We want a small folding camera drone for people buying their first one, mostly teenagers and parents, sold under our own brand and built by a contract factory. Plan on 50,000 a year. It has to leave the factory at about $22 with its battery; the 2.4 GHz handset is a separate job. Folded, it should fit a 200 x 160 x 65 mm space in the gift box. Ready to fly with guards on, it must stay under 250 g, the limit of the lightest drone class. I'd like 0.27 hours of hovering per charge, so about 16 minutes, without guards. The top should be in our silver.

The camera sends video to a phone and records on a micro SD card (15 x 11 x 1 mm). It must look anywhere from level to straight down. The drone holds its height when the sticks are let go, and you can tell front from back at dusk. The battery swaps without tools and charges outside the drone from a micro USB cable. Our clip-on propeller guards are already tooled: each plug needs an opening 19.5 mm wide and 5.1 mm high beyond the rotor, with square side edges for its barbs to hook behind. A set of four weighs 10 g.

It'll be flown over grass and dusty yards, not in rain, and it will be crashed. Allow for a landing at ten times its weight shared by the feet, a 15 N push on the end of an open arm, and a 50 g knock that mustn't throw the battery out. A blocked propeller mustn't burn anything. Owners should be able to change propellers and clear grass or hair out of the drive with one small screwdriver. The factory will use ordinary line workers, so make it hard to put together wrongly.

---

## What sixteen minutes asks of the rotors

I budget 179 g, but the pieces add up to about 197 g. I therefore size the lift for 0.197 x 9.81 = 1.93 N, or 0.48 N a rotor. For a given lift, hover power falls in proportion to propeller diameter, so I want a large propeller that still packs.

Folded, the front and rear rotor axes lie 24.5 mm apart along the body. A 180 mm propeller would make the package 204 mm long, over the 200 allowed. Open, the axes on one side are 171 mm apart. I take 145 mm, which leaves 26 mm between the discs for the guards and gives a folded length of 170 mm.

| Choice | Working | Result |
|---|---|---|
| Brushed motor, direct, 145 mm propeller | 5.6 mN m / 0.56 mN m per A = 10 A; a blocked motor draws only 3.7 V / 0.48 ohm = 7.7 A | cannot reach hover speed |
| Brushed motor, direct, 65 mm propeller | 145 / 65 = 2.2 times the power | about 7 minutes |
| Brushless motors | long life, but dearer motors and four three-phase drives | likely to miss the $22 |
| Brushed motor, geared 6.33:1 | 5.6 / (6.33 x 0.9 x 0.56) + 0.15 = 1.9 A | chosen |
| Cell of twice the capacity | 197 + 33 = 230 g, or 2.26 N; the rotors lift about 2.2 N at 3.3 V | too heavy late in the charge |

In hover each motor needs 3.0 V. The cell gives 4 x 1.9 x 3.0 / 3.7 = 6.2 A to the motors and 0.4 A to the electronics. A 1.8 Ah cell then lasts 1.8 / 6.6 = 0.27 h, with nothing in reserve. Flown that long, the drone would drop out of the air, so the flight board watches the cell's voltage and lands it from 3.3 V, where the rotors can still lift about 2.2 N. The charge this takes has to be tested, and it shortens the hover unless weight comes off or the cell grows a little.

At full throttle and 3.7 V I estimate 2.63 N, 1.36 times the weight.

## Folding into the waist

Arms that fold down lose at once: pivot to pod edge is 50.5 + 15.2 = 65.7 mm, more than the whole height allowed. The arms swing flat instead, the front pair 140.5° aft and then the rear pair 119° forward. The body narrows to about 40 mm between the shoulders so that the front pods tuck in. The folded pods clear each other by only 0.3 mm as drawn. The 0.2 mm of play on each hinge's spigots and the scatter of the mouldings can use that up, so the fold stops must be corrected on the first mouldings if the pods touch.

All four arms use the same mouldings and differ only in motor sense, lamp colour and the way their leads run. Of the rotor and arm pieces, only the propellers are moulded in two hands. One set of arm moulds makes 200,000 arms a year, where handed arms would need two sets. This serves the price.

Each arm root sits in a fork formed by the two body shells, on hollow spigots 10.8 mm across. One screw on the axis closes the fork. The four leads enter between the spigots and turn round the screw's post, so folding bends them close to the axis.

A sprung plunger drops into a notch at each end of the swing. With 8 N on a 35° flank, 5.7 mm from the axis, it holds 8 x tan 35° x 5.7 = 32 mN m before friction. The rotor's reaction peaks at 8.5 mN m.

A 15 N push on the end of the arm, 65.7 mm from the pivot, gives 0.99 N m. The open stop works about 8.7 mm from the pivot, so it sees some 113 N on a shoulder that overlaps by only 0.9 mm. That is the hinge's weak spot.

## One carrier for motor, gears and bearings

The gears are module 0.4 with 9 and 57 teeth, so their axes stand 0.4 x 66 / 2 = 13.2 mm apart. If the arm halves held the motor and the rotor separately, the arm joint would disturb that distance. A single glass-filled nylon carrier holds the motor and both 2 x 5 x 2.5 mm bearings.

The motor hangs inside the foot, so the tube round it also makes the leg. The legs leave 10 mm under the lens when the camera looks straight down.

The 2 mm shaft has a collar above the upper bearing and a clip under the lower one, which takes the lift. With the propeller off, the pod cap can be prised up to clean the gears.

| | Needs | Has |
|---|---|---|
| Rotor, hover | 5.6 mN m | 5.9 mN m at the motor's rated 2 A |
| Rotor, full throttle | 7.6 mN m | 8.5 mN m at the 2.8 A limit, for short spells |
| Arm detent | 8.5 mN m | 32 mN m without friction |

## A camera set by hand

A servo would add money and mass for something that can be set before take-off. The head turns by hand from 6° up to 90° down, and two squeezed O-rings hold its angle. Its two halves are the same moulding. A loop in the flat cable pays out as the head tilts.

## A battery that drops out

A loose cell on a lead would be cheaper, but beginners would puncture it or pull its wires. The cell gets its own ABS case with a blade socket and a micro USB port. It slides up into the belly and hangs on two pinch latches.

At 50 g the 47 g pack pulls 23 N, or 11.5 N a latch. Each barb overlaps its ledge by 0.8 mm, and both faces slope 20° so that the load draws them together. The contact blades have 0.8 mm of float each way along the pack, so the bay guides it and the blades don't.

## Materials and tools at 50,000 a year

| Pieces | Material | Process and what it asks |
|---|---|---|
| Shells, canopy, back panel, covers, camera halves, arms, pack case | ABS | injection moulded; mostly 1 mm walls, 0.6 to 1° draft |
| Pod caps | ABS | moulded, with slides for the hook barbs |
| Lenses, power button | PC | moulded clear, gated where hidden |
| Carrier | PA6-GF30 | moulded; glass-filled to grip a warm motor, which a long hot run has to prove |
| Pinion, propeller adapter | PA6 | moulded, pressed on |
| Main gear, detent plunger | acetal | moulded; low friction |
| Propellers | PP | moulded; bend in a crash |
| Rotor shaft | stainless steel 304 | headed, knurled, grooved, ground |
| Detent spring | spring steel | coiled |
| Boards; pads | FR4; foam | etched and soldered; die-cut |

Upper shell, canopy, back panel and pod caps are painted silver. Motors, bearings, cell, camera, video module, switch, connectors, O-rings, clips and screws are bought. All 49 screws are 1.7 mm thread-forming ones in three lengths.

## Wiring that forgives a wrong plug

A blocked motor would draw 7.7 A. The flight board measures each motor's current, holds it to 2.8 A and shuts all four down after 0.3 s of stall.

The four arm sockets share one pin-out, so a crossed lead meets the right kind of switch. It would still run the wrong rotor, so each is spun in a jig before the body is closed. Video and nose lamps use five-pole and two-pole connectors that an arm plug can't latch into. One moulded pip under blade and lug marks propeller A, and two mark B.

Blue lamps under the front pods and red under the rear show which way it points. A barometer under open-cell foam senses height.

## Building and mending

Each arm is built complete: carrier, spindle, clip, lamp, lower half, cap. Camera, video module and boards go into the lower shell. The arms drop on to their spigots, whose rims push the plungers back, and the leads are plugged in. The finished top closes over them. Propellers and pack come last.

A propeller takes one screw. A worn motor means opening the body, because each arm half is one moulding from pivot to pod. I accept that for fewer parts.

## Check against the brief

The model that follows doesn't yet have the cleared guard opening, which is needed before release.

| Target | Verdict |
|---|---|
| Folded 200 x 160 x 65 mm | met: about 170 x 143 x 57, with the blades turned along the body |
| Under 250 g with guards | met by estimate: 197 + 10 = 207 g; without guards it is 18 g over my own budget |
| 0.27 h hover | missed once charge is kept for landing, by how much is to be tested; 0.27 h uses the whole cell |
| Camera level to straight down | met: 6° up to 90° down; holding friction to be tested |
| Phone video, micro SD | provided by the bought module; to be tested |
| Height hold, lamps at dusk | to be tested |
| Battery swap and charging | met: two latches, micro USB on the pack |
| Guard plug 19.5 x 5.1 mm | not met, and to be tested once cleared: the opening has that size and square edges, but just inside it the carrier crosses the middle and the socket cover's stop stands 1.5 mm up. Both must make way to the depth of the tooled plug, which has to be measured; the socket cover then needs another stop, and the foot lens and lamp board, held by the carrier there, may need other holds |
| Landing at ten times the weight | to be tested: 5 N a foot, 37.3 mm from the pivot, 0.19 N m |
| 15 N on an arm | to be tested: some 113 N on a small stop shoulder, which must be made deeper if it yields |
| Battery held at 50 g | to be tested: 11.5 N a latch |
| Blocked propeller | to be tested: 2.8 A limit, then off |
| Propeller change, drive cleaning | propeller met: one screw; cleaning to be tested: the cap's hooks sit about 0.4 mm from the gear teeth and bend toward them as it is prised up |
| Grass and dust | to be tested: the pods are vented, not sealed |
| Silver top | met: upper shell, canopy, back panel and pod caps are silver. A black back panel would spare the paint line one piece, but leave the rear of the top black. The handset's range is to be tested through the paint, as the aerial lies wholly under it |
| Hard to assemble wrongly | partly met: any arm fits any corner, so lead and lamp colours and the spin check must catch a mix-up; a jig, not the worker's eye, reads which rotor turns, its sense and its lamp's colour. Either propeller fits any corner and goes on later, so each drone gets a last run to show that all four lift |
| $22 | not costed: parts, moulding and assembly must be priced before release; served by brushed motors, one arm for four corners, the hand-set camera and one screw diameter |

Lift is the thinnest margin. With guards the drone weighs 2.03 N against about 2.2 N at 3.3 V, and each motor then hovers at its rated 2 A. That spares only 8%, on estimated lift. The lift must be measured with guards on; if it falls short, weight must come off or the landing start at a higher voltage. Brush life needs an early test.

design.py (build123d, millimetres) builds the pieces and their assembly, and ends with product, the parts list, where each made piece names the folder of its shop programs. Its other words: bodies: what moves as one, the first standing still; joins: how the copies of a body hold; joints: a tree, each at 0 in the pose drawn; after: joints that move first; holds_by: the pair that keeps a setting, or hand, or load; lifted: off the floor for this move; stops: copies that meet at the end of a range; couples: gears, screws, belts and cables; followers: pushed along until they touch; springs: their two ends; cables: drawn only; order: each copy with the way it comes from, and how far; show: about six seconds of the product at work; comes_out: pulls right out; limbs: a latch, tab or flap that bends as part of its piece; yearly: how many are made in a year; spec: the ratings, loads, sizes and flows of such a product; drives: what moves each axis; balances: it walks, flies, swims or balances. Part 1 of 3:

FILE: design.py
"""Folding camera quadcopter: +x is the nose, +y the craft's left, z up from the feet."""

import functools
import math

from build123d import *


# ---- Mouldings and screws
WALL, DRAFT = 1, 1
BORE_DRAFT = 0.6
GAP = 0.15  # shut line between covers
SCREW_D, SCREW_HEAD_D, SCREW_HEAD_H = 1.7, 3.2, 1.4
PILOT_D, CLEAR_D, BOSS_D = 1.3, 1.9, 3.8
SINK_D, WELL_D = 3.6, 5.7  # a head's counterbore, and the tube round it

# ---- Axes
PIVOT_X, PIVOT_Y = 61, 56
SPLAY = 29  # open arms, from abeam
ARM = 50.5  # pivot to rotor shaft
FOLD = {1: 140.5, -1: 119}  # front, rear
CAMERA_X, CAMERA_Z = 69.5, 20.8
CAMERA_UP, CAMERA_TILT = 6, 90
BUTTON_X, BUTTON_TRAVEL, BUTTON_PLAY = -20, 0.25, 0.35  # the play keeps the shells' scatter off the switch
# Name, end, side, and the heading of the propeller as it stands.
CORNERS = [("front left", 1, 1, 169), ("front right", 1, -1, 34), ("rear left", -1, 1, 41), ("rear right", -1, -1, 143)]

# ---- Body
BELLY, SEAM, CREST = 17.5, 30, 60
SHOULDER = 34  # half width
# Half the plan at the seam, from nose to tail: x, y, corner radius.
PLAN = [(90.2, 0, 36.7), (59.6, SHOULDER, 3), (36.2, SHOULDER, 1.5), (34.4, 28.3, 2), (25, 25.7, 3), (21.5, 23.3, 5), (12.5, 21.5, 8), (4.4, 19.9, 3),
        (-10, 22.9, 30), (-23.6, 28.5, 3), (-26.6, 25, 0.8), (-37.8, 29, 2), (-38.6, SHOULDER, 1.5), (-60.4, SHOULDER, 3), (-90, 0, 45)]
# The back, row by row: x on the centre line, sweep of the row's ends, heights at the stations across.
STATIONS = (0, 6, 12, 18, 23, 28, 33, 39)
BACK = [(81.5, 22, (24, 24.1, 24.6, 25.8, 27.5, 30, 33, 35.5)),
        (77.5, 23, (32, 32.1, 32.5, 33.3, 34.5, 36.3, 38.5, 39.5)),
        (74.5, 22, (37.5, 37.5, 37.4, 37.4, 38.2, 40, 41.2, 41.2)),
        (70, 20, (42.6, 42.4, 41.7, 40.5, 41, 43, 43.5, 42.5)),
        (63, 17, (47.6, 47.3, 46.1, 43.8, 43.6, 45.8, 45.6, 43.7)),
        (54, 13, (51.8, 51.4, 49.8, 46.8, 46, 47.9, 47.1, 44.5)),
        (42, 8, (55, 54.5, 52.6, 49.2, 47.6, 48.9, 47.8, 44.7)),
        (28, 3, (56.8, 56.2, 54, 50, 47.4, 47.6, 46.5, 43.5)),
        (12, 0, (57.4, 56.7, 54, 49.5, 46.2, 44, 42, 39.5)),
        (-4, 0, (57.2, 56.4, 53.8, 49.8, 46, 42.8, 40, 37)),
        (-20, 0, (56, 55.3, 53.4, 50.6, 48, 45.4, 42.8, 39.5)),
        (-34, -2, (53.6, 53.1, 51.9, 50.2, 48.9, 47.8, 46.4, 43.5)),
        (-46, -6, (50.2, 49.9, 49.2, 48.4, 47.9, 47.5, 46.8, 44.5)),
        (-57, -11, (45.9, 45.7, 45.3, 45, 45, 45.1, 45.1, 43.8)),
        (-66, -15, (40.8, 40.7, 40.6, 40.8, 41.2, 41.9, 42.5, 42.2)),
        (-72, -18, (36, 36, 36.2, 36.7, 37.5, 38.6, 39.9, 40.4)),
        (-75.5, -19, (32.4, 32.5, 32.9, 33.6, 34.7, 36.3, 38.1, 39)),
        (-81, -20, (26, 26.2, 26.8, 27.9, 29.5, 31.8, 34.2, 36))]
# Half plans of the canopy and of the back panel, which runs on under the canopy's tail.
CANOPY = [(95, 36), (65, 36), (60.2, 30.8, 3), (10, 30.8), (7, 22.5), (-1.5, 14.8, 25), (-13, 10.2, 50), (-30.5, 7.1, 60), (-44.3, 5, 5)]
PANEL = [(5, 32), (-24, 32), (-26.8, 24.6, 1), (-48, 18.6, 100), (-67, 13.2, 9), (-72.3, 0, 22)]
PANEL_WINDOW = [(8, 19.5), (-2.5, 12.4, 10), (-6.8, 10.7, 2)]
LEDGE = [(95, 38), (62, 38), (58, 32), (9, 36), (-25, 34), (-27.6, 25.6), (-48.3, 19.7, 100), (-67.8, 14.1, 10), (-73.5, 0, 23)]
DECK_WINDOWS = [[(95, 36), (65, 36), (60.2, 30.8), (55.5, 25.5), (55.5, 23), (38, 23, 3), (29, 18, 3)],
                [(13, 16.5, 4), (4, 15.8, 3), (-20, 18.5, 3), (-33, 16.5, 3)], [(-55, 13.5, 2), (-66, 10.5, 4)]]
SEAM_STEP = [(-8.3, SEAM - 1), (-12, 34.7), (-36.4, 34.7), (-37.2, SEAM - 1)]  # the lower shell rises over the latches
NOSE_LIGHT = [(7.6, SEAM - 1), (26.4, SEAM - 1), (25.8, 35.2), (8.2, 32.1)]  # y, z
NOSE_BAND = (1.25, 2.35, 1.5)  # from, to behind the skin, and height
NOSE_PEG, NOSE_PEG_D = (71.8, 9), 1.6  # two pegs locate the lens by its ears
TAIL_VENT = [(-60, 7, 1), (-67, 4, 1)]
BUTTON_D, BUTTON_TOP, BUTTON_SEAT = 8.8, 56.2, 53.4
BUTTON_CUP_D, BUTTON_LEDGE = 11.6, 51.3  # a cup in the back panel keeps the button in its collar
# Screws as x, y (both sides where y isn't 0), and the height at which the two pieces meet.
SHELL_SCREWS = [(41.5, 27.5, 38), (-41, 23.6, 38)]
NOSE_SCREW = (61, 22, 33.5)
CANOPY_SCREWS = [(24, 11, 48.6), (-38, 0, 46.4)]
SPRUE_FLAT = (22, 0, 55.8)  # on the bridge under the canopy
PANEL_SCREW = (-49, 10, 41.6)

# ---- Fold hinge
LUG_R, LUG_TOP, LUG_BOTTOM = 10, 38.2, 23
FORK_LOW, FORK_HIGH = 26.1, 34.9
FORK_BACK, FORK_SIDE = 9.4, 8.4  # from the pivot to the wall that stops the folded arm, and to the one that stops the open arm
PIVOT_BORE, SPIGOT_D, COLLAR_D = 11, 10.8, 13
WIRE_GATE, GATE_MOUTH, LUG_RIB_Y = 5, 7, 3
GUIDE_X, GUIDE_Z = (-21.7, -20.5), 35.7  # a notched blade in each lower lug pinches the leads in line with the gate
PIP_D, PIP_H, PIP_PITCH, LUG_PIP_X, BLADE_PIP_R = 1.8, 0.3, 3, -12, 14  # one pip under each A propeller and its lug, two under each B
NOTCH_APEX, NOTCH_FLANK, NOSE_R = 4.75, 35, 0.8
NOSE_LEAD_IN = (0.55, 0.95)  # in and up: the spigot pushes the plunger back as the arm is lowered, at any angle
PLUNGER_X, PLUNGER_HALF, PLUNGER_H, PLUNGER_PLAY = (6.55, 13.4), 2.7, 3, 0.1
SPRING_X, SPRING_D, SPRING_WIRE, SPRING_COILS, SPRING_FREE = (7.8, 14.3), 3, 0.5, 6, 7.7

# ---- Arm, along x from its pivot
ARM_LOW, ARM_SEAM, ARM_HIGH = 26.2, 30.5, 34.8
ARM_HALF, ROOT_R, ROOT_STOP = 9.3, 8.2, -1.5
MODULE, PINION_TEETH, GEAR_TEETH, SHIFT, BACKLASH = 0.4, 9, 57, 0.3, 0.12
MOTOR_X = ARM - MODULE * (PINION_TEETH + GEAR_TEETH) / 2
POD_R, POD_TOP, LOBE_R = 15.2, 39, 7.3
CHAMBER_R, CHAMBER_LOBE_R = 13.2, 5.7
FOOT_R, FOOT_PAD, FOOT_PAD_D = 5.9, 1.3, 8
FOOT_SLOTS, FOOT_SLOT_W, FOOT_SLOT_Z = (-4.5, 0, 4.5), 1.4, (12.5, 24.5)
CAN_RIBS, CAN_RIB_TOP = (72, 147), 15.5  # headings of the ribs that steady the motor's lower end
BOWL_HOLE, BOWL_HOLE_D = (10.9, 24.8), 1.2  # y, z
REBATE_X, REBATE_Z, REBATE_DEPTH = 3, 28.8, 0.25  # along the beam's sides, under the seam
LOBE_GROOVE = (0.6, 0.25)  # round the motor's lobe: width, depth
# The bowl under the pod: z, centre, radius.
BOWL = [(ARM_SEAM, ARM, POD_R), (27.5, ARM, 14.95), (24.5, 50.3, 14.3), (21.5, 49.8, 13.2), (18.5, 48.8, 11.7), (15.5, 47.1, 9.9),
        (12.5, 44.8, 8.2), (9.5, 42.6, 6.8), (6.5, 41, 5.8), (3.5, 39.8, 5), (FOOT_PAD + 0.3, 39.2, 4.5)]
CHIN_X, CHIN_Z, CHIN_SLOPE, TOE_X = 48.3, 14.4, 33, 46.5  # the flat that carries the lens
BEAM_SCREW_X, BEAM_JOINT, POD_SCREW = 18, 29, (55.3, 10.3)
CLAMP_X, CLAMP_Z, CLAMP_SQUEEZE = 27.5, 29.1, 0.1  # the bars that grip the leads
SOCKET_HALF, SOCKET_LOW, SOCKET_HIGH, JAMB_X = 9.75, 27.5, 32.6, 9.3  # window for the guard's plug
NAIL_NOTCHES = {1: (SOCKET_HIGH, 5.5, 1.45, 12), -1: (SOCKET_LOW, 4.5, 1.6, 8)}  # edge, half width, depth, radius
# The socket cover's tongue bends 0.4 under a rib of the arm top: 20 degrees in, 45 out.
TONGUE_HALF, TONGUE_Z, TONGUE_CATCH, TONGUE_BARB = 2, (31.35, 32.4), 6.6, 0.5
SKID_X, SKID_Y = 5, (6.6, 7.7)  # two skids lie on the carrier beside the barb, so that the cover can't rock out of its catch
CAP_R, CAP_LOBE_R, CAP_TOP, CAP_T = 13.7, 6.2, 41.3, 1.1
CAP_SLOT_R, CAP_SLOT_W, CAP_SLOT_ARC = 9.7, 2.4, 56
HOOK_IN, HOOK_OUT, HOOK_HALF, HOOK_LEDGE, BARB, HOOK_SLOPE = 11.95, 13.15, 1.7, 31.3, 0.5, 45
HOOK_TAPER = 0.25  # a hook thins toward its tip, so that it passes the gear's teeth while its barb bends it in
# Half the foot lens in plan, and its rings of facets: size, height over the flat.
LENS = [(61.6, 0), (61.3, 3.1), (60.4, 5.8), (58.9, 7.8), (56.3, 6.6), (53.6, 5.6), (51.2, 4.2), (49.7, 2.1), (49.3, 0)]
LENS_RINGS = [(0.98, 0.6), (0.89, 2.7), (0.7, 4.6), (0.4, 5.8)]
LENS_FLANGE, LENS_FINGER, FINGER_D, LENS_STAY = 0.7, (52.6, 5.1), 2, (61.55, 62.5, 2.2)  # the stay: x from, to, half width

# ---- Rotor drive, 6.33 to 1: 6660 rpm at the propeller from 42200 at the loaded motor
VOLTS, MOTOR_KV, MOTOR_OHMS, GEAR_EFFICIENCY = 3.7, 17000, 0.4, 0.9  # rpm a volt; the winding
IDLE_AMPS, RATED_AMPS, LIMIT_AMPS, SHUNT_MILLIOHMS = 0.15, 2, 2.8, 20  # the flight board holds each motor to the limit
MOTOR_D, MOTOR_L, MOTOR_FACE, MOTOR_SHAFT_D, MOTOR_SHAFT_L = 8.5, 20, 32.5, 1, 5.5  # can size 8520
BEARING_D, BEARING_W, BEARING_Z = 5, 2.5, (23.5, 32.3)  # MR52, 2 x 5 x 2.5
# Gear and adapter are pressed down to the shaft's collar before it goes into the bearings, plain end first; a clip then takes the lift.
SHAFT_D, SHAFT_Z, SHAFT_COLLAR_D, SHAFT_COLLAR_H, END_FLOAT = 2, (21.9, 43.5), 2.8, 0.6, 0.2
CLIP_GROOVE, CLIP_GROOVE_W, CLIP_D, CLIP_T = 1.5, 0.45, 4, 0.4  # DIN 6799
SHAFT_SEAT, CLIP_Z = BEARING_Z[1] + BEARING_W, BEARING_Z[0] - END_FLOAT - CLIP_T
CARRIER_Z = ARM_SEAM - 1.2
GEAR_Z, GEAR_W, GEAR_HUB_TOP = 35.6, 2.4, 39.3
PINION_Z, PINION_W, PINION_CROWN = 35.1, 3.2, 0.5
PEG_PRESS, BEARING_PRESS, GRIP, PINION_GRIP, SHAFT_PLAY = 0.06, 0.04, 0.09, 0.05, 0.006  # pegs and bearings are also shut in; GRIP is on knurl and motor
ADAPTER_D, KEY_D, KEY_FLATS, KEY_H = 7.9, 4.6, 3.6, 3

# ---- Propeller
PROP_R, TIP_R = 72.5, 2.6
HUB_D, HUB_LOW, HUB_TOP, HUB_SEAT, HUB_RING_D, HUB_MID = 9.8, 45.1, 52.5, 49.4, 11.4, 49.2
# Blade, at even steps of radius: leading and trailing edge in plan, height of the middle, pitch angle, thickness.
BLADE_ROOT, BLADE_STEP = 3.6, 7
BLADE = [(3.4, -3.2, HUB_MID, 11, 1.7), (6.3, -5.9, 49.1, 22, 1.6), (8.5, -7.2, 49, 23, 1.4), (9.3, -7.7, 49.1, 21.5, 1.3), (9.1, -7.8, 49.2, 20, 1.2), (8.7, -7.6, 49.4, 18.5, 1.15),
         (8.2, -7.3, 49.6, 17, 1.1), (7.6, -6.9, 49.8, 15.5, 1.05), (7, -6.4, 50, 14.5, 1), (6.4, -5.8, 50.2, 13.5, 0.95), (5.8, -5.1, 50.4, 12.5, 0.9)]
BLADE_EDGE, CAMBER = 0.7, 0.04  # blunt edges

# ---- Camera and belly cover
HEAD_R, HEAD_HALF, HOOD_D, HOOD_TIP = 7.3, 9.5, 11, 10.6
TRUNNION_D, PEG_Y, PEG_D = 4, 6.8, 1.6
RING_SEAT, RING_GAP = 9.6, 0.8  # a 1 mm O-ring squeezed by a fifth
SENSOR, BARREL_D = 8, 7
POCKET_X, POCKET_HALF, POCKET_RIM, POCKET_TOP = 60.5, 15.5, 27.2, 28.5
COVER_X, COVER_HALF, COVER_LOW, CHEEK_Y = (25, 61), 11.5, 12.6, 10.35
COVER_SCREW, COVER_EAR, FLOW_X = (47, 14), 1.4, 46.5
VIDEO_X, VIDEO_HALF, VIDEO_Z, VIDEO_T, VIDEO_SCREW = (28, 58.5), 9.7, 17.8, 0.6, (55.5, 6.6)
# A micro SD card, 15 x 11 x 1, stands 1.5 proud of the cover, over a scoop for the fingertip; a push to flush throws it out.
CARD_X, CARD_L, CARD_PROUD, SCOOP_HALF, SCOOP_Y = 35, 15, 1.5, 6.2, -8.8

# ---- Pack
PACK_X, PACK_HALF, PACK_SEAM, PACK_TOP, PACK_LIP = (-58, 19.5), 15.5, 27, 36.5, 2.5
PACK_PLAY, PACK_SCREW_IN = 0.2, 3.3
LID_SPIGOT = (3.9, 1.5)  # under each of the lid's wells, they locate it on the tray: across, long
WING = [(-7.8, BELLY - 0.5), (-12.6, 29.6), (-30.6, 29.6), (-34, BELLY - 0.5)]  # the flank's notch for a latch
LATCH_FIELD = [(-10.3, BELLY - 1), (-13.6, 26.2), (-29.2, 26.2), (-31.5, BELLY - 1)]
WING_Y, LATCH_T, LATCH_X, LATCH_LEDGE, LATCH_BARB, LATCH_PLAY = 21.8, 1.25, (-26, -16), 33, 0.9, 0.3
BACK_HOOK = 20  # barb and ledge slope so that the pack's weight draws the barb further on
FLOOR_SLOT_PITCH, GUSSET_PITCH = 2.8, 5.6
CELL, CELL_PLAY = (-50.7, 7.3, 13.5, 19.6, 32.6), 0.6  # x from, to, half width, z from, to; play at each end
CONTACT_AT, CONTACT_PITCH, CONTACT_HALF = (13.5, -3.6), 2.54, (2.6, 5.25)
BLADE_FLOAT = 0.8  # each way along the pack, so that the bay guides it and the blades don't
CHARGE_Y, USB_W, USB_H, USB_L, USB_PROUD = 6.8, 7.5, 2.5, 5, 0.65  # micro USB B socket, and how far it stands over its board's edge

# ---- Boards
BOARD_X, BOARD_HALF, BOARD_Z, BOARD_T, BOARD_HOLE, BOARD_CORNER = (-34, 41), 14.5, 41.3, 1, 2, 2
BOARD_SCREWS = [(x, side * 11.5) for x in (-21, 15) for side in (1, -1)]
# Sockets: x, y and the way that each faces. Four arms, video module, nose lamps.
SOCKETS = [(26, 10.6, 90), (26, -10.6, -90), (-30.1, 6.6, 180), (-30.1, -6.6, 180), (37.1, -5.85, 0), (37.1, 6.6, 0)]
SOCKET_PITCH, POLES, VIDEO_POLES, LAMP_POLES = 1.5, 4, 5, 2  # arms, video module and nose lamps each have their own pole count; the video plug's fifth is empty
BOARD_PEG, PEG_HOLE = (9, 1.5), 3
BAROMETER_AT, AERIAL_AT = (-11, 9.5), (9, 12.8)
LAMP_T, LAMP_CORNER = 0.8, 1
# Lead holes are in each board's own x and y, plus first.
LAMP_AT, LAMP_SIZE, LAMP_SCREW_Y, LAMP_LEADS = (58.2, 0, 27), (6.4, 14), 4.2, [(1.2, -5.4), (-1.2, -5.4)]
NOSE_BOARD_AT, NOSE_BOARD_SIZE, NOSE_BOARD_SCREW_Y, NOSE_LEADS = (65, 0, 32.2), (6.4, 37), 7.5, [(-1.2, 1.2), (-1.2, -1.2)]
# The pack board stands across the pack, parts forward: its x and y are the craft's y and z. The cell's leads loop through a relief hole.
PACK_BOARD_FACE, PACK_BOARD = CONTACT_AT[0] - CONTACT_HALF[0], (-14.1, 14.1, BELLY + WALL, PACK_TOP - WALL - 0.05)
SLOT_Y, SOCKET_PIN_Z, RELIEF_AT, RELIEF_D = 11.4, 31, (0, 23.6), 5
CELL_LEADS, CELL_HOLE, CHARGE_LEAD = [(9.4, 23), (-9.4, 23)], 1.3, (5.4, 25.2)
LEAD_HOLE, CONTACT_HOLE = 0.7, 1
CELL_LEAD, MOTOR_LEAD, LAMP_LEAD = 1.5, 0.9, 0.5  # 20, 26 and 32 AWG
ARM_LEADS = (MOTOR_LEAD, MOTOR_LEAD, LAMP_LEAD, LAMP_LEAD)
CELL_PAD, BAROMETER_FOAM, FOAM_CORNER = (17, 4), (6, 4), 1.5  # side, thickness
FOAM_POST_Z = 46.1  # the barometer's open-cell foam is stuck to a post of the back panel, and its bare face lies on the sensor


# ---------------------------------------------------------------- Drafted shapes

def tan(degrees):
    return math.tan(math.radians(degrees))


def polar(r, degrees, x=0, y=0):
    return x + r * math.cos(math.radians(degrees)), y + r * math.sin(math.radians(degrees))


def both_sides(half):
    """A whole outline from its +y half."""
    return [*half, *((p[0], -p[1], *p[2:]) for p in reversed(half) if p[1])]


def rectangle(x0, x1, y0, y1, r=0):
    return [(x0, y0, r), (x1, y0, r), (x1, y1, r), (x0, y1, r)]


def outline(corners, z=0, inset=0):
    """A closed wire at height z through corners (x, y, radius), drawn in by inset."""
    if sum(a[0] * b[1] - a[1] * b[0] for a, b in zip(corners, [*corners[1:], corners[0]])) < 0:
        corners = corners[::-1]
    points, bends = [Vector(c[0], c[1], z) for c in corners], []
    for i, point in enumerate(points):
        a, b = (point - points[i - 1]).normalized(), (points[(i + 1) % len(points)] - point).normalized()
        turn = math.atan2(a.cross(b).Z, a.dot(b))
        inward = (Vector(-a.Y, a.X) + Vector(-b.Y, b.X)).normalized()
        tip, side = point + inward * (inset / math.cos(turn / 2)), math.copysign(1, turn)
        r = max(corners[i][2] - side * inset, 0.2) if len(corners[i]) > 2 and corners[i][2] else 0
        reach = r * abs(math.tan(turn / 2))
        bends.append((tip - a * reach, tip + inward * (side * r * (1 / math.cos(turn / 2) - 1)), tip + b * reach, r))
    edges = []
    for (start, middle, end, r), following in zip(bends, [*bends[1:], bends[0]]):
        if r:
            edges.append(Edge.make_three_point_arc(start, middle, end))
        if (following[0] - end).length > 1e-5:
            edges.append(Edge.make_line(end, following[0]))
    return Wire(edges)


def stepped(corners, levels):
    """A solid through one outline at several (z, inset)."""
    return Solid.make_loft([outline(corners, z, inset) for z, inset in sorted(levels)], ruled=True)


def prism(corners, z0, z1, inset=0, draft=DRAFT):
    """The outline at z0, leaning in by its draft toward z1."""
    if not draft:
        return Solid.extrude(Face(outline(corners, z0, inset)), (0, 0, z1 - z0))
    return stepped(corners, [(z0, inset), (z1, inset + abs(z1 - z0) * tan(draft))])


def block(x0, x1, y0, y1, z0, z1, draft=0, r=0):
    return prism(rectangle(x0, x1, y0, y1, r), z0, z1, draft=draft)


def turned(profile, x=0, y=0):
    """A solid of revolution about an upright axis, from (radius, z, corner radius)."""
    return Pos(x, y) * Solid.revolve(Plane.XZ * Face(outline(profile)), 360, Axis.Z)


def post(x, y, d, z0, z1, draft=0):
    """A boss or pin, d across at z0 and leaning in toward z1."""
    return turned([(0, z0), (d / 2, z0), (d / 2 - abs(z1 - z0) * tan(draft), z1), (0, z1)], x, y)


def side_view(corners, y0, y1, inset=0):
    """An outline in x and z, drawn out from y0 to y1."""
    return Plane.XZ * prism(corners, -y0, -y1, inset, 0)


def front_view(corners, x0, x1, inset=0):
    """An outline in y and z, drawn out from x0 to x1."""
    return Plane.YZ * prism(corners, x0, x1, inset, 0)


def pair(shape):
    """A shape and its mirror image on the other side."""
    return [shape, shape.mirror(Plane.XZ)]


def both(*places):
    """Each place (x, y, ...) on the left and on the right."""
    return [(p[0], side * p[1], *p[2:]) for p in places for side in ((1, -1) if p[1] else (1,))]


def boss(x, y, tip, root):
    """A screw's boss, thickening from its tip to its root."""
    return post(x, y, BOSS_D, tip, root, -BORE_DRAFT)


def well(x, y, floor, mouth):
    """The tube that a screw's head sinks into, from the outside of its floor."""
    return post(x, y, WELL_D, floor, mouth, -BORE_DRAFT)


def counterbore(x, y, floor, mouth, d=SINK_D):
    way = math.copysign(1, mouth - floor)
    seat, flare = floor + way * WALL, abs(mouth - floor) * tan(BORE_DRAFT)
    return turned([(0, floor - way * 0.05), (CLEAR_D / 2, floor - way * 0.05), (CLEAR_D / 2, seat), (d / 2, seat), (d / 2 + flare, mouth), (0, mouth)], x, y)


def pilot(x, y, mouth, end):
    """A hole for a thread-forming screw, with its lead-in."""
    way, r = math.copysign(1, end - mouth), PILOT_D / 2
    taper = abs(end - mouth) * tan(BORE_DRAFT) if abs(end - mouth) > 4 * PILOT_D else 0
    return turned([(0, mouth), (r + 0.25, mouth), (r + taper / 3, mouth + way * 0.3), (r - taper * 2 / 3, end), (0, end)], x, y)


def pips(hand, x, z0, z1):
    """The mark of a rotor's hand, in a row along x: one pip for A, two for B."""
    return [post(x + k * PIP_PITCH, 0, PIP_D, z0, z1, 10) for k in range(1 + (hand > 0))]


def toothed(teeth, shift):
    """An involute wheel's outline, with a tooth on +x."""
    pitch = MODULE * teeth / 2
    base, root, tip = pitch * math.cos(math.radians(20)), pitch + MODULE * (shift - 1.25), pitch + MODULE * (shift + 0.9)
    thick = MODULE * (math.pi / 2 + 2 * shift * tan(20)) - BACKLASH / 2

    def half_angle(r):
        roll = math.acos(min(base / r, 1))
        return math.degrees(thick / (2 * pitch) + tan(20) - math.radians(20) - math.tan(roll) + roll)

    start, edges = max(base, root), []
    radii = [start, (start + tip) / 2, tip]
    for k in range(teeth):
        middle = 360 * k / teeth
        rise, fall = ([polar(r, middle + side * half_angle(r)) for r in radii] for side in (-1, 1))
        gap = [polar(root, middle + half_angle(start)), polar(root, middle + 360 / teeth - half_angle(start))]
        edges += [Edge.make_three_point_arc(*rise), Edge.make_line(rise[2], fall[2]), Edge.make_three_point_arc(*fall), Edge.make_line(*gap)]
        if start > root:
            edges += [Edge.make_line(fall[0], gap[0]), Edge.make_line(polar(root, middle - half_angle(start)), rise[0])]
    return Face(Wire(edges))


# ---------------------------------------------------------------- Outer forms

def fair(points, share):
    """The point so far along the smooth curve that a row of points leads."""
    points = [points[0], *(p + (p * 2 - a - b) / 6 for a, p, b in zip(points, points[1:], points[2:])), points[-1]]
    points = [points[0] * 2 - points[1], *points, points[-1] * 2 - points[-2]]
    k = min(int(share * (len(points) - 3)), len(points) - 4)
    t = share * (len(points) - 3) - k
    weights = ((1 - t) ** 3, 3 * t ** 3 - 6 * t * t + 4, 3 * (t + t * t - t ** 3) + 1, t ** 3)
    return sum((p * (w / 6) for p, w in zip(points[k:], weights)), Vector())


@functools.cache
def back_grid(across=28, along=51):
    """Points of the sculpted back, each with its outward normal."""
    rows = [[(x - sweep * (y / STATIONS[-1]) ** 2, y, z) for y, z in zip(STATIONS, heights)] for x, sweep, heights in BACK]
    rows = [[Vector(x, -y, z) for x, y, z in row[:0:-1]] + [Vector(*p) for p in row] for row in rows]
    columns = [[fair(row, i / across) for row in rows] for i in range(across + 1)]
    grid = [[fair(column, j / along) for column in columns] for j in range(along + 1)]

    def normal(j, i):
        return (grid[max(j - 1, 0)][i] - grid[min(j + 1, along)][i]).cross(grid[j][min(i + 1, across)] - grid[j][max(i - 1, 0)]).normalized()

    return [[(point, normal(j, i)) for i, point in enumerate(row)] for j, row in enumerate(grid)]


@functools.cache
def under_back(depth=0, drop=0):
    """All that lies under the sculpted back, depth inside it and drop lower."""
    face = Face.make_surface_from_array_of_points([[p - n * depth - Vector(0, 0, drop) for p, n in row] for row in back_grid()], tol=0.005, min_deg=3, max_deg=3)
    return Solid.extrude(face, (0, 0, -70))


def flanks(z, inset=0):
    """The body's plan, drafted from the seam up or down to z; a room reaches past the seam."""
    past = math.copysign(1, SEAM - z) if inset else 0
    return prism(both_sides(PLAN), SEAM + past, z, inset - abs(past) * tan(DRAFT))


def belly(inset=0):
    """The lower shell's tub, with its broken bottom edge."""
    edge, lean = (0.3 if inset else 0.7), (SEAM - BELLY) * tan(DRAFT)
    return stepped(both_sides(PLAN), [(SEAM + bool(inset), inset), (BELLY + inset + edge, inset + lean), (BELLY + inset, inset + lean + edge)])


def at_arm(end, side):
    """The place of an open arm: end 1 in front, side 1 on the left."""
    return Location((end * PIVOT_X, side * PIVOT_Y, 0), (0, 0, side * (90 - end * SPLAY)))


def on_lug(end, u, v, *radius):
    """A point of a left lug: u along the open arm, v toward the side that it folds to."""
    point = (at_arm(end, 1) * Pos(u, end * v)).position
    return (point.X, point.Y, *radius)


def lug_plan(end):
    tip = [on_lug(end, LUG_R, -LUG_R, LUG_R), on_lug(end, LUG_R, LUG_R, LUG_R)]
    if end > 0:
        return [on_lug(end, -26, -LUG_R), *tip, on_lug(end, -34, LUG_R), (41, 28)]
    return [on_lug(end, -26, -LUG_R), *tip, on_lug(end, -12, LUG_R, 6), (-40, 42.5, 2), (-40, 29)]


def throat_plan(end):
    """What the arm sweeps between the lugs, bounded by its two stops."""
    foot = polar(FORK_BACK, FOLD[end] + 90)
    corner = polar((-FORK_SIDE - foot[1]) / math.sin(math.radians(FOLD[end])), FOLD[end], *foot)
    far = polar(31, FOLD[end], *foot)
    return [on_lug(end, *p) for p in ((ROOT_STOP, -14), (ROOT_STOP, -FORK_SIDE), corner, far, (far[0], 30), (14, 30), (14, -14))]


def lug(end, z, inset=0):
    """A left lug from the seam to its rounded face at z, or the room in it."""
    way = math.copysign(1, z - SEAM)
    if inset:
        return stepped(lug_plan(end), [(SEAM - way, inset), (z - way * (inset + 0.4), inset + 0.13), (z - way * inset, inset + 0.5)])
    return stepped(lug_plan(end), [(SEAM, 0), (z - way, 0.13), (z - way * 0.3, 0.45), (z, 1.1)])


def throat(end, z, inset=0):
    return prism(throat_plan(end), SEAM + math.copysign(0.5, SEAM - z), z, inset, BORE_DRAFT)


def lug_ribs(end, z, face):
    """Two ribs along a left lug, from z to its face, that carry the arm's lift into the body."""
    bars = [bar for u0, u1 in ((-22, -4), (4, LUG_R)) for bar in pair(block(u0, u1, LUG_RIB_Y, LUG_RIB_Y + WALL, z, face))]
    return [(at_arm(end, 1) * bar) & prism(lug_plan(end), SEAM - 9, SEAM + 9, 0.9, 0) for bar in bars]


def lead_guide():
    """A blade on a lower lug's floor, notched for the four leads side by side; the upper lug closes the notch."""
    half, top = (sum(ARM_LEADS) - CLAMP_SQUEEZE) / 2, LUG_TOP - WALL - 0.1
    notch = [(half, GUIDE_Z), (half, top - 0.4), (half + 0.4, top + 0.1)]
    return block(*GUIDE_X, -half - 1.1, half + 1.1, top, LUG_BOTTOM + WALL - 0.2, -BORE_DRAFT) - front_view(notch + [(-y, z) for y, z in notch[::-1]], GUIDE_X[0] - 1, GUIDE_X[1] + 1)


def wire_gate():
    """The leads' way through an upper lug, with a wide mouth that gathers them as the shells close."""
    half = [(GATE_MOUTH / 2 + 0.05, SEAM - 1), (GATE_MOUTH / 2, ARM_HIGH - WALL - 0.2), (WIRE_GATE / 2, FORK_HIGH - 0.1), (WIRE_GATE / 2 - 0.03, LUG_TOP - WALL)]
    return front_view(half + [(-y, z) for y, z in half[::-1]], -30, 0) & block(GUIDE_X[0], -3.2, -5, 5, SEAM - 1, LUG_TOP, BORE_DRAFT)


def seam_step(inset=0):
    return pair(side_view(SEAM_STEP, 18, 32, inset))


def pack_plan(r=2):
    return rectangle(*PACK_X, -PACK_HALF, PACK_HALF, r)


def contact_plan():
    """The pack socket's x from, to and y from, to."""
    return [middle + side * half for middle, half in zip(CONTACT_AT, CONTACT_HALF) for side in (-1, 1)]


def pack_screws():
    return both(*((x, PACK_HALF - PACK_SCREW_IN) for x in (PACK_X[0] + PACK_SCREW_IN, PACK_X[1] - PACK_SCREW_IN)))


def beam(z, inset=0):
    """Half the arm's beam and its round root, from the seam to z, or the room in them."""
    way = math.copysign(1, z - ARM_SEAM)
    start, face, edge = ARM_SEAM - way * bool(inset), z - way * inset, 0.3 if inset else 0.8
    plan = both_sides([(ARM - 6, ARM_HALF), (ROOT_STOP, ARM_HALF, 0.4)])
    bar = stepped(plan, [(start, inset), (face - way * edge, inset + 0.07), (face, inset + 0.07 + edge)])
    return [bar, post(0, 0, 2 * (ROOT_R - inset), start, face, DRAFT)]


def foot(inset=0):
    """The tube round the motor, or the room in it."""
    top, low = ARM_SEAM + bool(inset), FOOT_PAD + inset
    return turned([(0, low), (FOOT_R - inset, low, 1.2 - inset * 0.7), (LOBE_R - inset, top), (0, top)], MOTOR_X)


def chin(inset=0):
    """What the flat for the lens takes off the bowl."""
    corners = [(ARM + 20, CHIN_Z + (ARM + 20 - CHIN_X) * tan(CHIN_SLOPE)), (CHIN_X, CHIN_Z, 1.5), (TOE_X, 2), (ARM + 20, 2)]
    return side_view(corners, -20, 20, -inset)


@functools.cache
def bowl(inset=0):
    rings = []
    for k, (z, x, r) in enumerate(BOWL):
        above, below = BOWL[max(k - 1, 0)], BOWL[min(k + 1, len(BOWL) - 1)]
        lean, shift = ((above[i] - below[i]) / (above[0] - below[0]) for i in (2, 1))
        lift = 0 if not inset or 0 < k < len(BOWL) - 1 else 0.3 if k == 0 else inset * 0.8
        rings.append(Pos(x, 0, z + lift) * Rot(0, 0, 180) * Wire.make_circle(r - inset * math.hypot(1, lean + shift / 3)))
    return Solid.make_loft(rings).cut(chin(inset)).solid()


def socket_window(z0, z1):
    return block(ARM + 8.5, ARM + 20, -SOCKET_HALF, SOCKET_HALF, z0, z1)


def nail_notch(way, inset=0):
    """A hollow in the socket's upper (1) or lower (-1) edge, by which a fingernail takes the cover."""
    edge, half, depth, r = NAIL_NOTCHES[way]
    return front_view([(-half, edge - way * 0.2), (half, edge - way * 0.2), (0, edge + way * depth, r)], ARM + 12, ARM + 20, inset)


def jambs(z0, z1):
    """The square edges beside the guard's socket that a plug's barbs hook behind."""
    return pair(block(ARM + JAMB_X, ARM + JAMB_X + 1.1, SOCKET_HALF - 0.5, SOCKET_HALF + 1, z0, z1))


def foot_slots():
    return [front_view(rectangle(y - FOOT_SLOT_W / 2, y + FOOT_SLOT_W / 2, *FOOT_SLOT_Z, FOOT_SLOT_W / 2), MOTOR_X - 9, MOTOR_X - 1.5) for y in FOOT_SLOTS]


def bowl_holes(d):
    return pair(Pos(0, *BOWL_HOLE) * Rot(0, 90, 0) * post(0, 0, d, MOTOR_X, MOTOR_X + 8))


def rebates(depth, low):
    return pair(block(REBATE_X, ARM - 12.4, ARM_HALF - depth, ARM_HALF + 1, ARM_SEAM + 0.5, low, DRAFT))


def over_chin(x, height):
    """The z at x that lies so far above the lens's flat."""
    return CHIN_Z + (x - CHIN_X) * tan(CHIN_SLOPE) + height


CHIN_WALL = WALL / math.cos(math.radians(CHIN_SLOPE))
LENS_TOP = CHIN_WALL + 1.2
FINGER_Z, STAY_Z = over_chin(LENS_FINGER[0] + FINGER_D / 2 + 0.2, LENS_TOP), over_chin(LENS_STAY[1], LENS_TOP)  # the lens's level seats


def lens_ring(size, height, inset=0):
    middle = (LENS[0][0] + LENS[-1][0]) / 2
    corners = [(middle + (x - middle) * size * (1 - inset / 6), y * size * (1 - inset / 6.5)) for x, y in both_sides(LENS)]
    return Wire.make_polygon([(x, y, over_chin(x, height)) for x, y in corners])


def camber_point(k, share, hand, side=0):
    """A point of the blade's k-th section: share of the chord from the leading edge, side 1 on top, -1 below."""
    lead, trail, z, pitch, thick = BLADE[k]
    y = lead - (lead - trail) * share
    depth = BLADE_EDGE + (thick - BLADE_EDGE) * math.sin(math.pi * share ** 0.7)
    bow = CAMBER * (lead - trail) * (4 * share * (1 - share) - 0.6)
    return Vector(BLADE_ROOT + k * BLADE_STEP, hand * y, z + y * tan(pitch) + bow + side * depth / 2)


def camber_line(k, hand, side=0):
    shares = [0, 0.15, 0.35, 0.65, 1]
    return Edge.make_spline([camber_point(k, s, hand, side) for s in shares], parameters=shares)


def blade(hand):
    sections = [Wire([camber_line(k, hand, 1), Edge.make_line(camber_point(k, 1, hand, 1), camber_point(k, 1, hand, -1)),
                      camber_line(k, hand, -1), Edge.make_line(camber_point(k, 0, hand, -1), camber_point(k, 0, hand, 1))]) for k in range(len(BLADE))]
    lead, trail = BLADE[-1][:2]
    trim = [(0, trail - 12), (PROP_R - 20, trail - 12), (PROP_R, trail + 0.8, TIP_R * 2), (PROP_R, lead - 0.8, TIP_R * 2), (PROP_R - 20, lead + 12), (0, lead + 12)]
    return (Solid.make_loft(sections) & prism([(p[0], hand * p[1], *p[2:]) for p in trim], HUB_LOW - 5, HUB_TOP + 5, draft=0)).solid()


def camera_form(inset=0):
    """The head's barrel about y."""
    half, r = HEAD_HALF - inset, HEAD_R - inset
    return Rot(90, 0, 0) * turned([(0, -half), (r, 0.3 - half, 3.5 - inset), (r, half - 0.3, 3.5 - inset), (0, half)])


def cover_form(inset=0):
    plan = rectangle(*COVER_X, -COVER_HALF, COVER_HALF, 1.6)
    edge = 0.3 if inset else 0.8
    return stepped(plan, [(BELLY + bool(inset), inset), (COVER_LOW + inset + edge, inset + 0.12), (COVER_LOW + inset, inset + 0.12 + edge)])


def card_scoop(wall, top):
    return block(CARD_X - SCOOP_HALF - wall, CARD_X + SCOOP_HALF + wall, -COVER_HALF - 5, SCOOP_Y + wall, COVER_LOW - 0.2, top, BORE_DRAFT, r=1 + wall)


def latch_front(depth):
    """All that lies outside the latch's face, from depth inside it."""
    (y0, z0), (y1, z1) = latch_section()[1:3]
    return front_view([(y0 - depth - (y1 - y0) / (z1 - z0), z0 - 1), (40, z0 - 1), (40, z1 + 0.15), (y1 - depth, z1 + 0.15)], -40, 0)


def latch_section():
    """The latch across y and z: a leaf that leans out by its draft, with a hooked barb and its lead-in."""
    lean = (LATCH_LEDGE - BELLY) * tan(BORE_DRAFT)
    out, catch = WING_Y + lean, LATCH_LEDGE + LATCH_PLAY + 0.1 * tan(BACK_HOOK)
    tip, top = out + LATCH_BARB, catch + 2.9
    return [(WING_Y - LATCH_T, BELLY), (WING_Y, BELLY), (out, catch), (tip, catch - LATCH_BARB * tan(BACK_HOOK)), (tip, catch + 0.3), (out - 0.3, top), (out - LATCH_T + 0.2, top)]


def charge_legs():
    """The y and z of the four legs of the micro USB socket's shell."""
    mouth = PACK_BOARD[3] + USB_PROUD
    return [(CHARGE_Y + side * y, mouth - depth) for y, depth in ((3.5, 2.15), (2.5, 4.85)) for side in (1, -1)]


# ---------------------------------------------------------------- Body

def fork_wall(end, z):
    """The wall that closes a lug behind the arm's throat."""
    return prism(throat_plan(end), SEAM, z, -WALL, -BORE_DRAFT) & prism(lug_plan(end), SEAM - 9, SEAM + 9, 0.9, 0)


def make_upper_shell():
    under_lug = LUG_TOP - WALL
    with BuildPart() as shell:
        add(flanks(CREST) & under_back())
        # Seats for canopy and back panel
        add(prism(both_sides(CANOPY), SEAM - 2, CREST + 1, -GAP, 0) - under_back(WALL, 0.03), mode=Mode.SUBTRACT)
        add(prism(both_sides(PANEL), SEAM - 2, CREST + 1, -GAP, 0) - under_back(2 * WALL, 0.06), mode=Mode.SUBTRACT)
        add([half for end in FOLD for half in pair(lug(end, LUG_TOP))])
        ledge = prism(both_sides(LEDGE), SEAM - 2, CREST + 1, draft=0) - under_back(3 * WALL)
        add((flanks(CREST, WALL) & under_back(WALL)) - ledge, mode=Mode.SUBTRACT)
        lug_roots = pair(block(50, 70, 32.6, 60, 0, 70))
        add([prism(both_sides(plan), SEAM - 2, CREST + 1, -GAP, 0) - lug_roots for plan in DECK_WINDOWS], mode=Mode.SUBTRACT)
        add(seam_step(-0.05) + [Pos(SPRUE_FLAT) * block(-12, 12, -12, 12, 0, 5)], mode=Mode.SUBTRACT)
        # Forks
        for end in FOLD:
            room, place = lug(end, LUG_TOP, WALL), at_arm(end, 1)
            add(pair(room), mode=Mode.SUBTRACT)
            add(pair(fork_wall(end, under_lug + 0.2)))
            add(pair(throat(end, FORK_HIGH)), mode=Mode.SUBTRACT)
            add(pair(room & throat(end, LUG_TOP, 0.1)), mode=Mode.SUBTRACT)
            spigot = turned([(4.3, under_lug + 0.2), (COLLAR_D / 2, under_lug + 0.2), (COLLAR_D / 2, FORK_HIGH), (SPIGOT_D / 2, FORK_HIGH),
                             (SPIGOT_D / 2, ARM_HIGH - WALL + 0.3), (SPIGOT_D / 2 - 0.3, ARM_HIGH - WALL), (4.35, ARM_HIGH - WALL)])
            add(pair(place * spigot) + pair(place * post(0, 0, WELL_D, FORK_HIGH, under_lug + 0.2)))
            add([half for rib in lug_ribs(end, FORK_HIGH + 0.1, under_lug + 0.2) for half in pair(rib)])
            add(pair(place * wire_gate()), mode=Mode.SUBTRACT)
            add(pair(place * counterbore(0, 0, FORK_HIGH, LUG_TOP + 1, SINK_D + 0.2)), mode=Mode.SUBTRACT)
        # Bosses for the belly screws, and wells for those of canopy and back panel
        wells = both(*CANOPY_SCREWS, PANEL_SCREW)
        add([boss(x, y, z, CREST) & under_back(2.5 * WALL if x > 0 else 0.5 * WALL) for x, y, z in both(*SHELL_SCREWS)])
        add([post(x, y, WELL_D + 0.7, z - WALL, CREST, -BORE_DRAFT) & under_back(2.5 * WALL) for x, y, z in wells])
        add([pilot(x, y, z, z + 8.5) for x, y, z in both(*SHELL_SCREWS)] + [counterbore(x, y, z - WALL, CREST, BOSS_D + 0.4) for x, y, z in wells], mode=Mode.SUBTRACT)
    return shell.part


def make_canopy():
    screws = both(*CANOPY_SCREWS, NOSE_SCREW)
    with BuildPart() as canopy:
        add(flanks(CREST) & under_back())
        add(prism(both_sides(CANOPY), SEAM - 2, CREST + 1, draft=0), mode=Mode.INTERSECT)
        # Hollow, with a skirt round the nose only
        add(flanks(CREST, WALL).fuse(block(-60, 50, -40, 40, SEAM - 1, CREST)) & under_back(WALL), mode=Mode.SUBTRACT)
        add(pair(front_view(NOSE_LIGHT, 64, 82)), mode=Mode.SUBTRACT)
        add([boss(x, y, z, CREST) & under_back(0.5 * WALL) for x, y, z in screws])
        add(post(BUTTON_X, 0, BUTTON_D + 2.4, BUTTON_SEAT, CREST) & under_back(0.5 * WALL))
        add([pilot(x, y, z, z + (7.3 if x == NOSE_SCREW[0] else 5)) for x, y, z in screws], mode=Mode.SUBTRACT)
        add(post(BUTTON_X, 0, BUTTON_D + 0.3, BUTTON_SEAT - 1, CREST), mode=Mode.SUBTRACT)
    return canopy.part


def make_back_panel():
    with BuildPart() as panel:
        add(flanks(CREST) & under_back(WALL, 0.03))
        add(prism(both_sides(PANEL), SEAM - 2, CREST + 1, draft=0), mode=Mode.INTERSECT)
        add(under_back(2 * WALL, 0.03), mode=Mode.SUBTRACT)
        add([boss(x, y, z, CREST) & under_back(1.5 * WALL) for x, y, z in both(PANEL_SCREW)])
        add([pilot(x, y, z, z + 4.5) for x, y, z in both(PANEL_SCREW)], mode=Mode.SUBTRACT)
        # The button's cup, open below for its lamp, and the post for the barometer's foam
        add(post(BUTTON_X, 0, BUTTON_CUP_D + 2 * WALL, BUTTON_LEDGE - WALL, CREST, -BORE_DRAFT) & under_back(1.5 * WALL))
        r, light = BUTTON_CUP_D / 2, BUTTON_D / 2 - 0.3
        add(turned([(0, BUTTON_LEDGE - 2), (light, BUTTON_LEDGE - 2), (light, BUTTON_LEDGE), (r, BUTTON_LEDGE), (r + 0.1, CREST), (0, CREST)], BUTTON_X), mode=Mode.SUBTRACT)
        tube = post(*BAROMETER_AT, WELL_D, FOAM_POST_Z, CREST, -BORE_DRAFT) - post(*BAROMETER_AT, WELL_D - 1.8, FOAM_POST_Z - 1, CREST + 1, BORE_DRAFT)
        add(tube & under_back(1.5 * WALL))
        add([prism(both_sides(PANEL_WINDOW), SEAM, CREST, draft=0), post(*CANOPY_SCREWS[1][:2], BOSS_D + 0.5, SEAM, CREST)], mode=Mode.SUBTRACT)
    return panel.part


def make_nose_lens():
    near, far, high = NOSE_BAND
    with BuildPart() as lens:
        add(flanks(CREST) & under_back())
        add(pair(front_view(NOSE_LIGHT, 64, 82, 0.06)), mode=Mode.INTERSECT)
        add(prism(both_sides(PLAN), SEAM, SEAM + high, near) & block(62, 82, -28, 28, SEAM - 1, CREST))  # the band behind the skirt
        add(prism(both_sides(PLAN), SEAM - 1, SEAM + 8, far, -DRAFT), mode=Mode.SUBTRACT)
        (x, y), r = NOSE_PEG, NOSE_PEG_D / 2 + 0.05
        add(pair(block(x - 2, x + 6, y - 2, y + 2, SEAM, SEAM + high, r=1.9) & prism(both_sides(PLAN), SEAM, SEAM + high, near + 0.5)))  # ears
        add(pair(turned([(0, SEAM), (r + 0.25, SEAM), (r, SEAM + 0.3), (r, SEAM + high), (0, SEAM + high)], x, y)), mode=Mode.SUBTRACT)
    return lens.part


def make_power_button():
    r, seat, tip = BUTTON_D / 2, BUTTON_SEAT - BUTTON_PLAY, BOARD_Z + BOARD_T + 1.5
    with BuildPart() as button:
        add(turned([(0, tip), (1.1, tip), (1.25, BUTTON_TOP - 1.2), (r - 1.1, BUTTON_TOP - 1.2), (r - 1.05, seat - 1.1), (r + 0.9, seat - 1.1),
                    (r + 0.9, seat), (r, seat), (r - 0.03, BUTTON_TOP, 0.6), (0, BUTTON_TOP)]))
    return button.part

def make_lower_shell():
    over_lug, floor, roof = LUG_BOTTOM + WALL, BELLY + WALL, PACK_TOP + PACK_PLAY + WALL
    screws, wing_top = both(*SHELL_SCREWS, NOSE_SCREW), WING[1][1]
    ledge_y = latch_section()[2][0] + 0.1
    with BuildPart() as shell:
        add([belly()] + [half for end in FOLD for half in pair(lug(end, LUG_BOTTOM))])
        add([flanks(CREST) & step for step in seam_step()])
        add([belly(WALL), prism(both_sides(PLAN), SEAM, SEAM + 6, WALL, -BORE_DRAFT)], mode=Mode.SUBTRACT)
        # Forks: spigot with two detent notches, and the post for the pivot screw
        for end in FOLD:
            room, place = lug(end, LUG_BOTTOM, WALL), at_arm(end, 1)
            add(pair(room), mode=Mode.SUBTRACT)
            add(pair(fork_wall(end, over_lug - 0.2)))
            add(pair(throat(end, FORK_LOW)), mode=Mode.SUBTRACT)
            add(pair(room & throat(end, LUG_BOTTOM, 0.1)), mode=Mode.SUBTRACT)
            r, top = SPIGOT_D / 2, ARM_LOW + WALL + PLUNGER_H
            spigot = turned([(4, over_lug - 0.2), (COLLAR_D / 2, over_lug - 0.2), (COLLAR_D / 2, FORK_LOW), (r + 0.02, FORK_LOW), (r - 0.02, top - 0.3), (r - 0.3, top), (4.07, top)])
            notch = prism(both_sides([(NOTCH_APEX, 0, 0.4), (NOTCH_APEX + 2 * tan(NOTCH_FLANK), 2)]), ARM_LOW + WALL - 0.2, top + 1, draft=0)
            add(pair(place * spigot.cut(notch, Rot(0, 0, end * FOLD[end]) * notch)) + pair(place * boss(0, 0, FORK_HIGH, over_lug - 0.2)))
            add([half for rib in lug_ribs(end, FORK_LOW - 0.1, over_lug - 0.2) for half in pair(rib)] + pair(place * lead_guide()))
            add([at_arm(end, side) * pip for side in (1, -1) for pip in pips(-end * side, LUG_PIP_X, LUG_BOTTOM + 0.1, LUG_BOTTOM - PIP_H)])
            add(pair(place * pilot(0, 0, FORK_HIGH, 28)) + pair(place * post(0, 0, 2.2, LUG_BOTTOM - 1, 28.5, BORE_DRAFT)), mode=Mode.SUBTRACT)
        # Housings for pack, latches and camera
        inside = belly(WALL / 2)
        add([prism(pack_plan(), floor - 0.2, roof, -PACK_PLAY - WALL, BORE_DRAFT), block(PACK_X[1], PACK_X[1] + PACK_LIP + 1.3, -PACK_HALF - 0.3, PACK_HALF + 0.3, floor - 0.2, floor + WALL)])
        add(pair(side_view(WING, PACK_HALF, 35, -WALL) & inside) + [block(POCKET_X - WALL, 90, -POCKET_HALF - WALL, POCKET_HALF + WALL, BELLY, POCKET_TOP + WALL, DRAFT) & inside])
        add([prism(pack_plan(), BELLY - 0.5, PACK_TOP + PACK_PLAY, -PACK_PLAY, BORE_DRAFT),
             block(PACK_X[1] - 3, PACK_X[1] + PACK_LIP + PACK_PLAY, -PACK_HALF + 0.8, PACK_HALF - 0.8, BELLY - 1, floor)], mode=Mode.SUBTRACT)
        add(pair(side_view(WING, PACK_HALF - 1, 35)), mode=Mode.SUBTRACT)
        ledge = [(ledge_y, wing_top + 0.5), (ledge_y + 1.25, wing_top + 0.5), (ledge_y + 1.2, LATCH_LEDGE - 1.2 * tan(BACK_HOOK)), (ledge_y + 0.03, LATCH_LEDGE)]
        add(pair(front_view(ledge, LATCH_X[0] + 0.5, LATCH_X[1] - 0.5)))
        add(pair(block(LATCH_X[0] - 0.6, LATCH_X[1] + 0.6, ledge_y - 3.1, ledge_y, wing_top - 1, wing_top + 1.3)), mode=Mode.SUBTRACT)
        pocket = block(POCKET_X, 90, -POCKET_HALF, POCKET_HALF, BELLY - 0.5, POCKET_TOP, DRAFT)
        add(pocket - (block(0, 95, -20, 20, POCKET_RIM, SEAM) - prism(both_sides(PLAN), BELLY, SEAM + 1, WALL + 0.1, 0)), mode=Mode.SUBTRACT)
        add(pair(block(CAMERA_X - 6, CAMERA_X + 5.4, CHEEK_Y - 0.05, COVER_HALF + 0.1, POCKET_TOP + 0.2, CAMERA_Z, BORE_DRAFT)))  # saddles
        add(Location((CAMERA_X, 0, CAMERA_Z), (90, 0, 0)) * post(0, 0, TRUNNION_D + 0.2, -13, 13), mode=Mode.SUBTRACT)
        # Openings: video module, camera cable, pack plug, tail vent
        add([block(COVER_X[0] + 1.8, POCKET_X - WALL - 0.4, -CHEEK_Y, CHEEK_Y, BELLY - 1, floor + 0.5), block(POCKET_X - 3, POCKET_X + 1, -3.5, 3.5, BELLY - 1, CAMERA_Z + 2, DRAFT),
             Pos(*CONTACT_AT) * block(-2.5, 2.5, -5.45, 5.45, PACK_TOP, roof + 1), prism(both_sides(TAIL_VENT), BELLY - 1, floor + 1, draft=0)], mode=Mode.SUBTRACT)
        # Wells and bosses
        nose_bosses = both((NOSE_BOARD_AT[0], NOSE_BOARD_SCREW_Y))
        add([well(x, y, z, floor - 0.2) for x, y, z in screws] + [boss(x, y, BOARD_Z, roof - 0.2) for x, y in BOARD_SCREWS] + [boss(x, y, BELLY + 5, floor - 0.2) for x, y in both(COVER_SCREW)]
            + [boss(x, y, NOSE_BOARD_AT[2], POCKET_TOP + 0.9) for x, y in nose_bosses])
        r, top = NOSE_PEG_D / 2, SEAM + NOSE_BAND[2] + 1.2
        add(pair(turned([(0, POCKET_TOP + 0.9), (1.5, POCKET_TOP + 0.9), (1.5, SEAM), (r, SEAM), (r, top - 0.5), (r - 0.3, top), (0, top)], *NOSE_PEG)))
        add(post(*BOARD_PEG, PEG_HOLE - 0.15, BOARD_Z + BOARD_T, roof - 0.2, -BORE_DRAFT))  # locates the board, and takes the sprue
        add([counterbore(x, y, z, BELLY - 1) for x, y, z in screws] + [pilot(x, y, BOARD_Z, PACK_TOP) for x, y in BOARD_SCREWS] + [pilot(x, y, BELLY, BELLY + 6) for x, y in both(COVER_SCREW)]
            + [pilot(x, y, NOSE_BOARD_AT[2], POCKET_TOP - 0.1) for x, y in nose_bosses], mode=Mode.SUBTRACT)
    return shell.part


# ---------------------------------------------------------------- Camera

def make_belly_cover():
    floor = COVER_LOW + WALL
    cheek = [(COVER_X[1] - 2.5, COVER_LOW + 0.9), (CAMERA_X + 5.4, COVER_LOW + 0.9, 6), (CAMERA_X + 5.4, CAMERA_Z), (POCKET_X + 0.5, CAMERA_Z), (POCKET_X + 0.5, BELLY), (COVER_X[1] - 2.5, BELLY)]
    with BuildPart() as cover:
        add(cover_form())
        add(pair(side_view(cheek, CHEEK_Y - 1, COVER_HALF + 1) & stepped(rectangle(50, 80, CHEEK_Y, COVER_HALF + 0.1), [(COVER_LOW, 0.06), (BELLY, 0), (CAMERA_Z + 1, 0.05)])))
        add(pair(block(COVER_SCREW[0] - 4, COVER_SCREW[0] + 4, COVER_HALF - 3, COVER_SCREW[1] + 2.4, BELLY - COVER_EAR, BELLY, r=1.5)))
        add(cover_form(WALL), mode=Mode.SUBTRACT)
        add([boss(x, y, VIDEO_Z, floor - 0.2) for x, y in both(VIDEO_SCREW)] + pair(block(COVER_X[0] + 0.8, VIDEO_X[0] + 0.8, 5, 6.1, floor - 0.2, BELLY - 0.05, BORE_DRAFT)))
        add(block(COVER_X[1] - 1.5, CAMERA_X - HOOD_D / 2 + 0.6, -3, 3, COVER_LOW, floor + 0.3, r=0.5))  # the hood stops here, looking straight down
        add(post(FLOW_X, 0, 8.4, COVER_LOW + 0.2, COVER_LOW - 0.6, 20))
        add([pilot(x, y, VIDEO_Z, floor) for x, y in both(VIDEO_SCREW)] + [post(x, y, CLEAR_D, COVER_LOW, SEAM) for x, y in both(COVER_SCREW)], mode=Mode.SUBTRACT)
        add([post(FLOW_X, 0, 5.6, COVER_LOW - 1, floor + 0.5), Location((CAMERA_X, 0, CAMERA_Z), (90, 0, 0)) * post(0, 0, TRUNNION_D + 0.2, -13, 13)], mode=Mode.SUBTRACT)
        # The scoop under the micro SD card
        add(card_scoop(WALL, VIDEO_Z - 1.9) & cover_form(WALL / 2))
        add(card_scoop(0, SEAM), mode=Mode.SUBTRACT)
        with BuildSketch(Plane.XY.offset(COVER_LOW - 1)):
            with Locations(*both((FLOW_X - 6.2, 2.6), (FLOW_X + 6, 2.6), (FLOW_X - 10, 0), (FLOW_X + 10, 0))):
                SlotOverall(3, 1.1, rotation=90)
        extrude(amount=WALL + 1.2, mode=Mode.SUBTRACT)
    return cover.part


def make_camera_shell():
    """The lower half of the head, about its tilt axis; the upper half is the same piece."""
    along_x, hood, bore = Rot(0, 90, 0), HOOD_D / 2, BARREL_D / 2 + 0.05
    with BuildPart() as shell:
        add([camera_form(), Rot(90, 0, 0) * turned([(0, -COVER_HALF), (TRUNNION_D / 2 - 0.3, -COVER_HALF), (TRUNNION_D / 2, 0.3 - COVER_HALF), (TRUNNION_D / 2, COVER_HALF - 0.3), (TRUNNION_D / 2 - 0.3, COVER_HALF), (0, COVER_HALF)])])
        add(pair(Rot(90, 0, 0) * turned([(0, RING_SEAT + 0.03), (3.2, RING_SEAT - 0.01), (3.4, RING_SEAT - 0.8), (0, RING_SEAT - 0.8)])))
        add(along_x * turned([(0, 3), (hood - 0.6, 3), (hood - 0.6, HOOD_TIP - 2.2), (hood, HOOD_TIP - 2), (hood, HOOD_TIP - 0.1, 0.5), (0, HOOD_TIP + 0.1)]))
        add(camera_form(WALL), mode=Mode.SUBTRACT)
        add(along_x * turned([(0, 2), (bore, 2), (bore, HOOD_TIP - 1.4), (bore - 0.5, HOOD_TIP - 1.3), (bore - 0.5, HOOD_TIP - 0.7), (hood - 1.2, HOOD_TIP + 0.2), (0, HOOD_TIP + 0.2)]), mode=Mode.SUBTRACT)
        inner = camera_form(WALL / 2)
        ribs = [post(0, PEG_Y, 3.6, 0, -HEAD_R, -DRAFT), block(-0.5, 0.5, SENSOR / 2 + 0.15, PEG_Y, 0, -HEAD_R, -BORE_DRAFT), block(-3.1, -2.15, 2.9, HEAD_HALF, 0, -HEAD_R, -BORE_DRAFT)]
        add([half for rib in ribs for half in pair(rib & inner)])
        split(bisect_by=Plane.XY, keep=Keep.BOTTOM)
        add(block(-HEAD_R - 1, -4, -2.8, 2.8, 1, -3.6, 2), mode=Mode.SUBTRACT)  # way for the flat cable
        add(turned([(0, -0.2), (PEG_D / 2, -0.2), (PEG_D / 2, 2.2), (PEG_D / 2 - 0.25, 2.5), (0, 2.5)], 0, PEG_Y))
        add(post(0, -PEG_Y, PEG_D - PEG_PRESS, 1, -3), mode=Mode.SUBTRACT)
    return shell.part
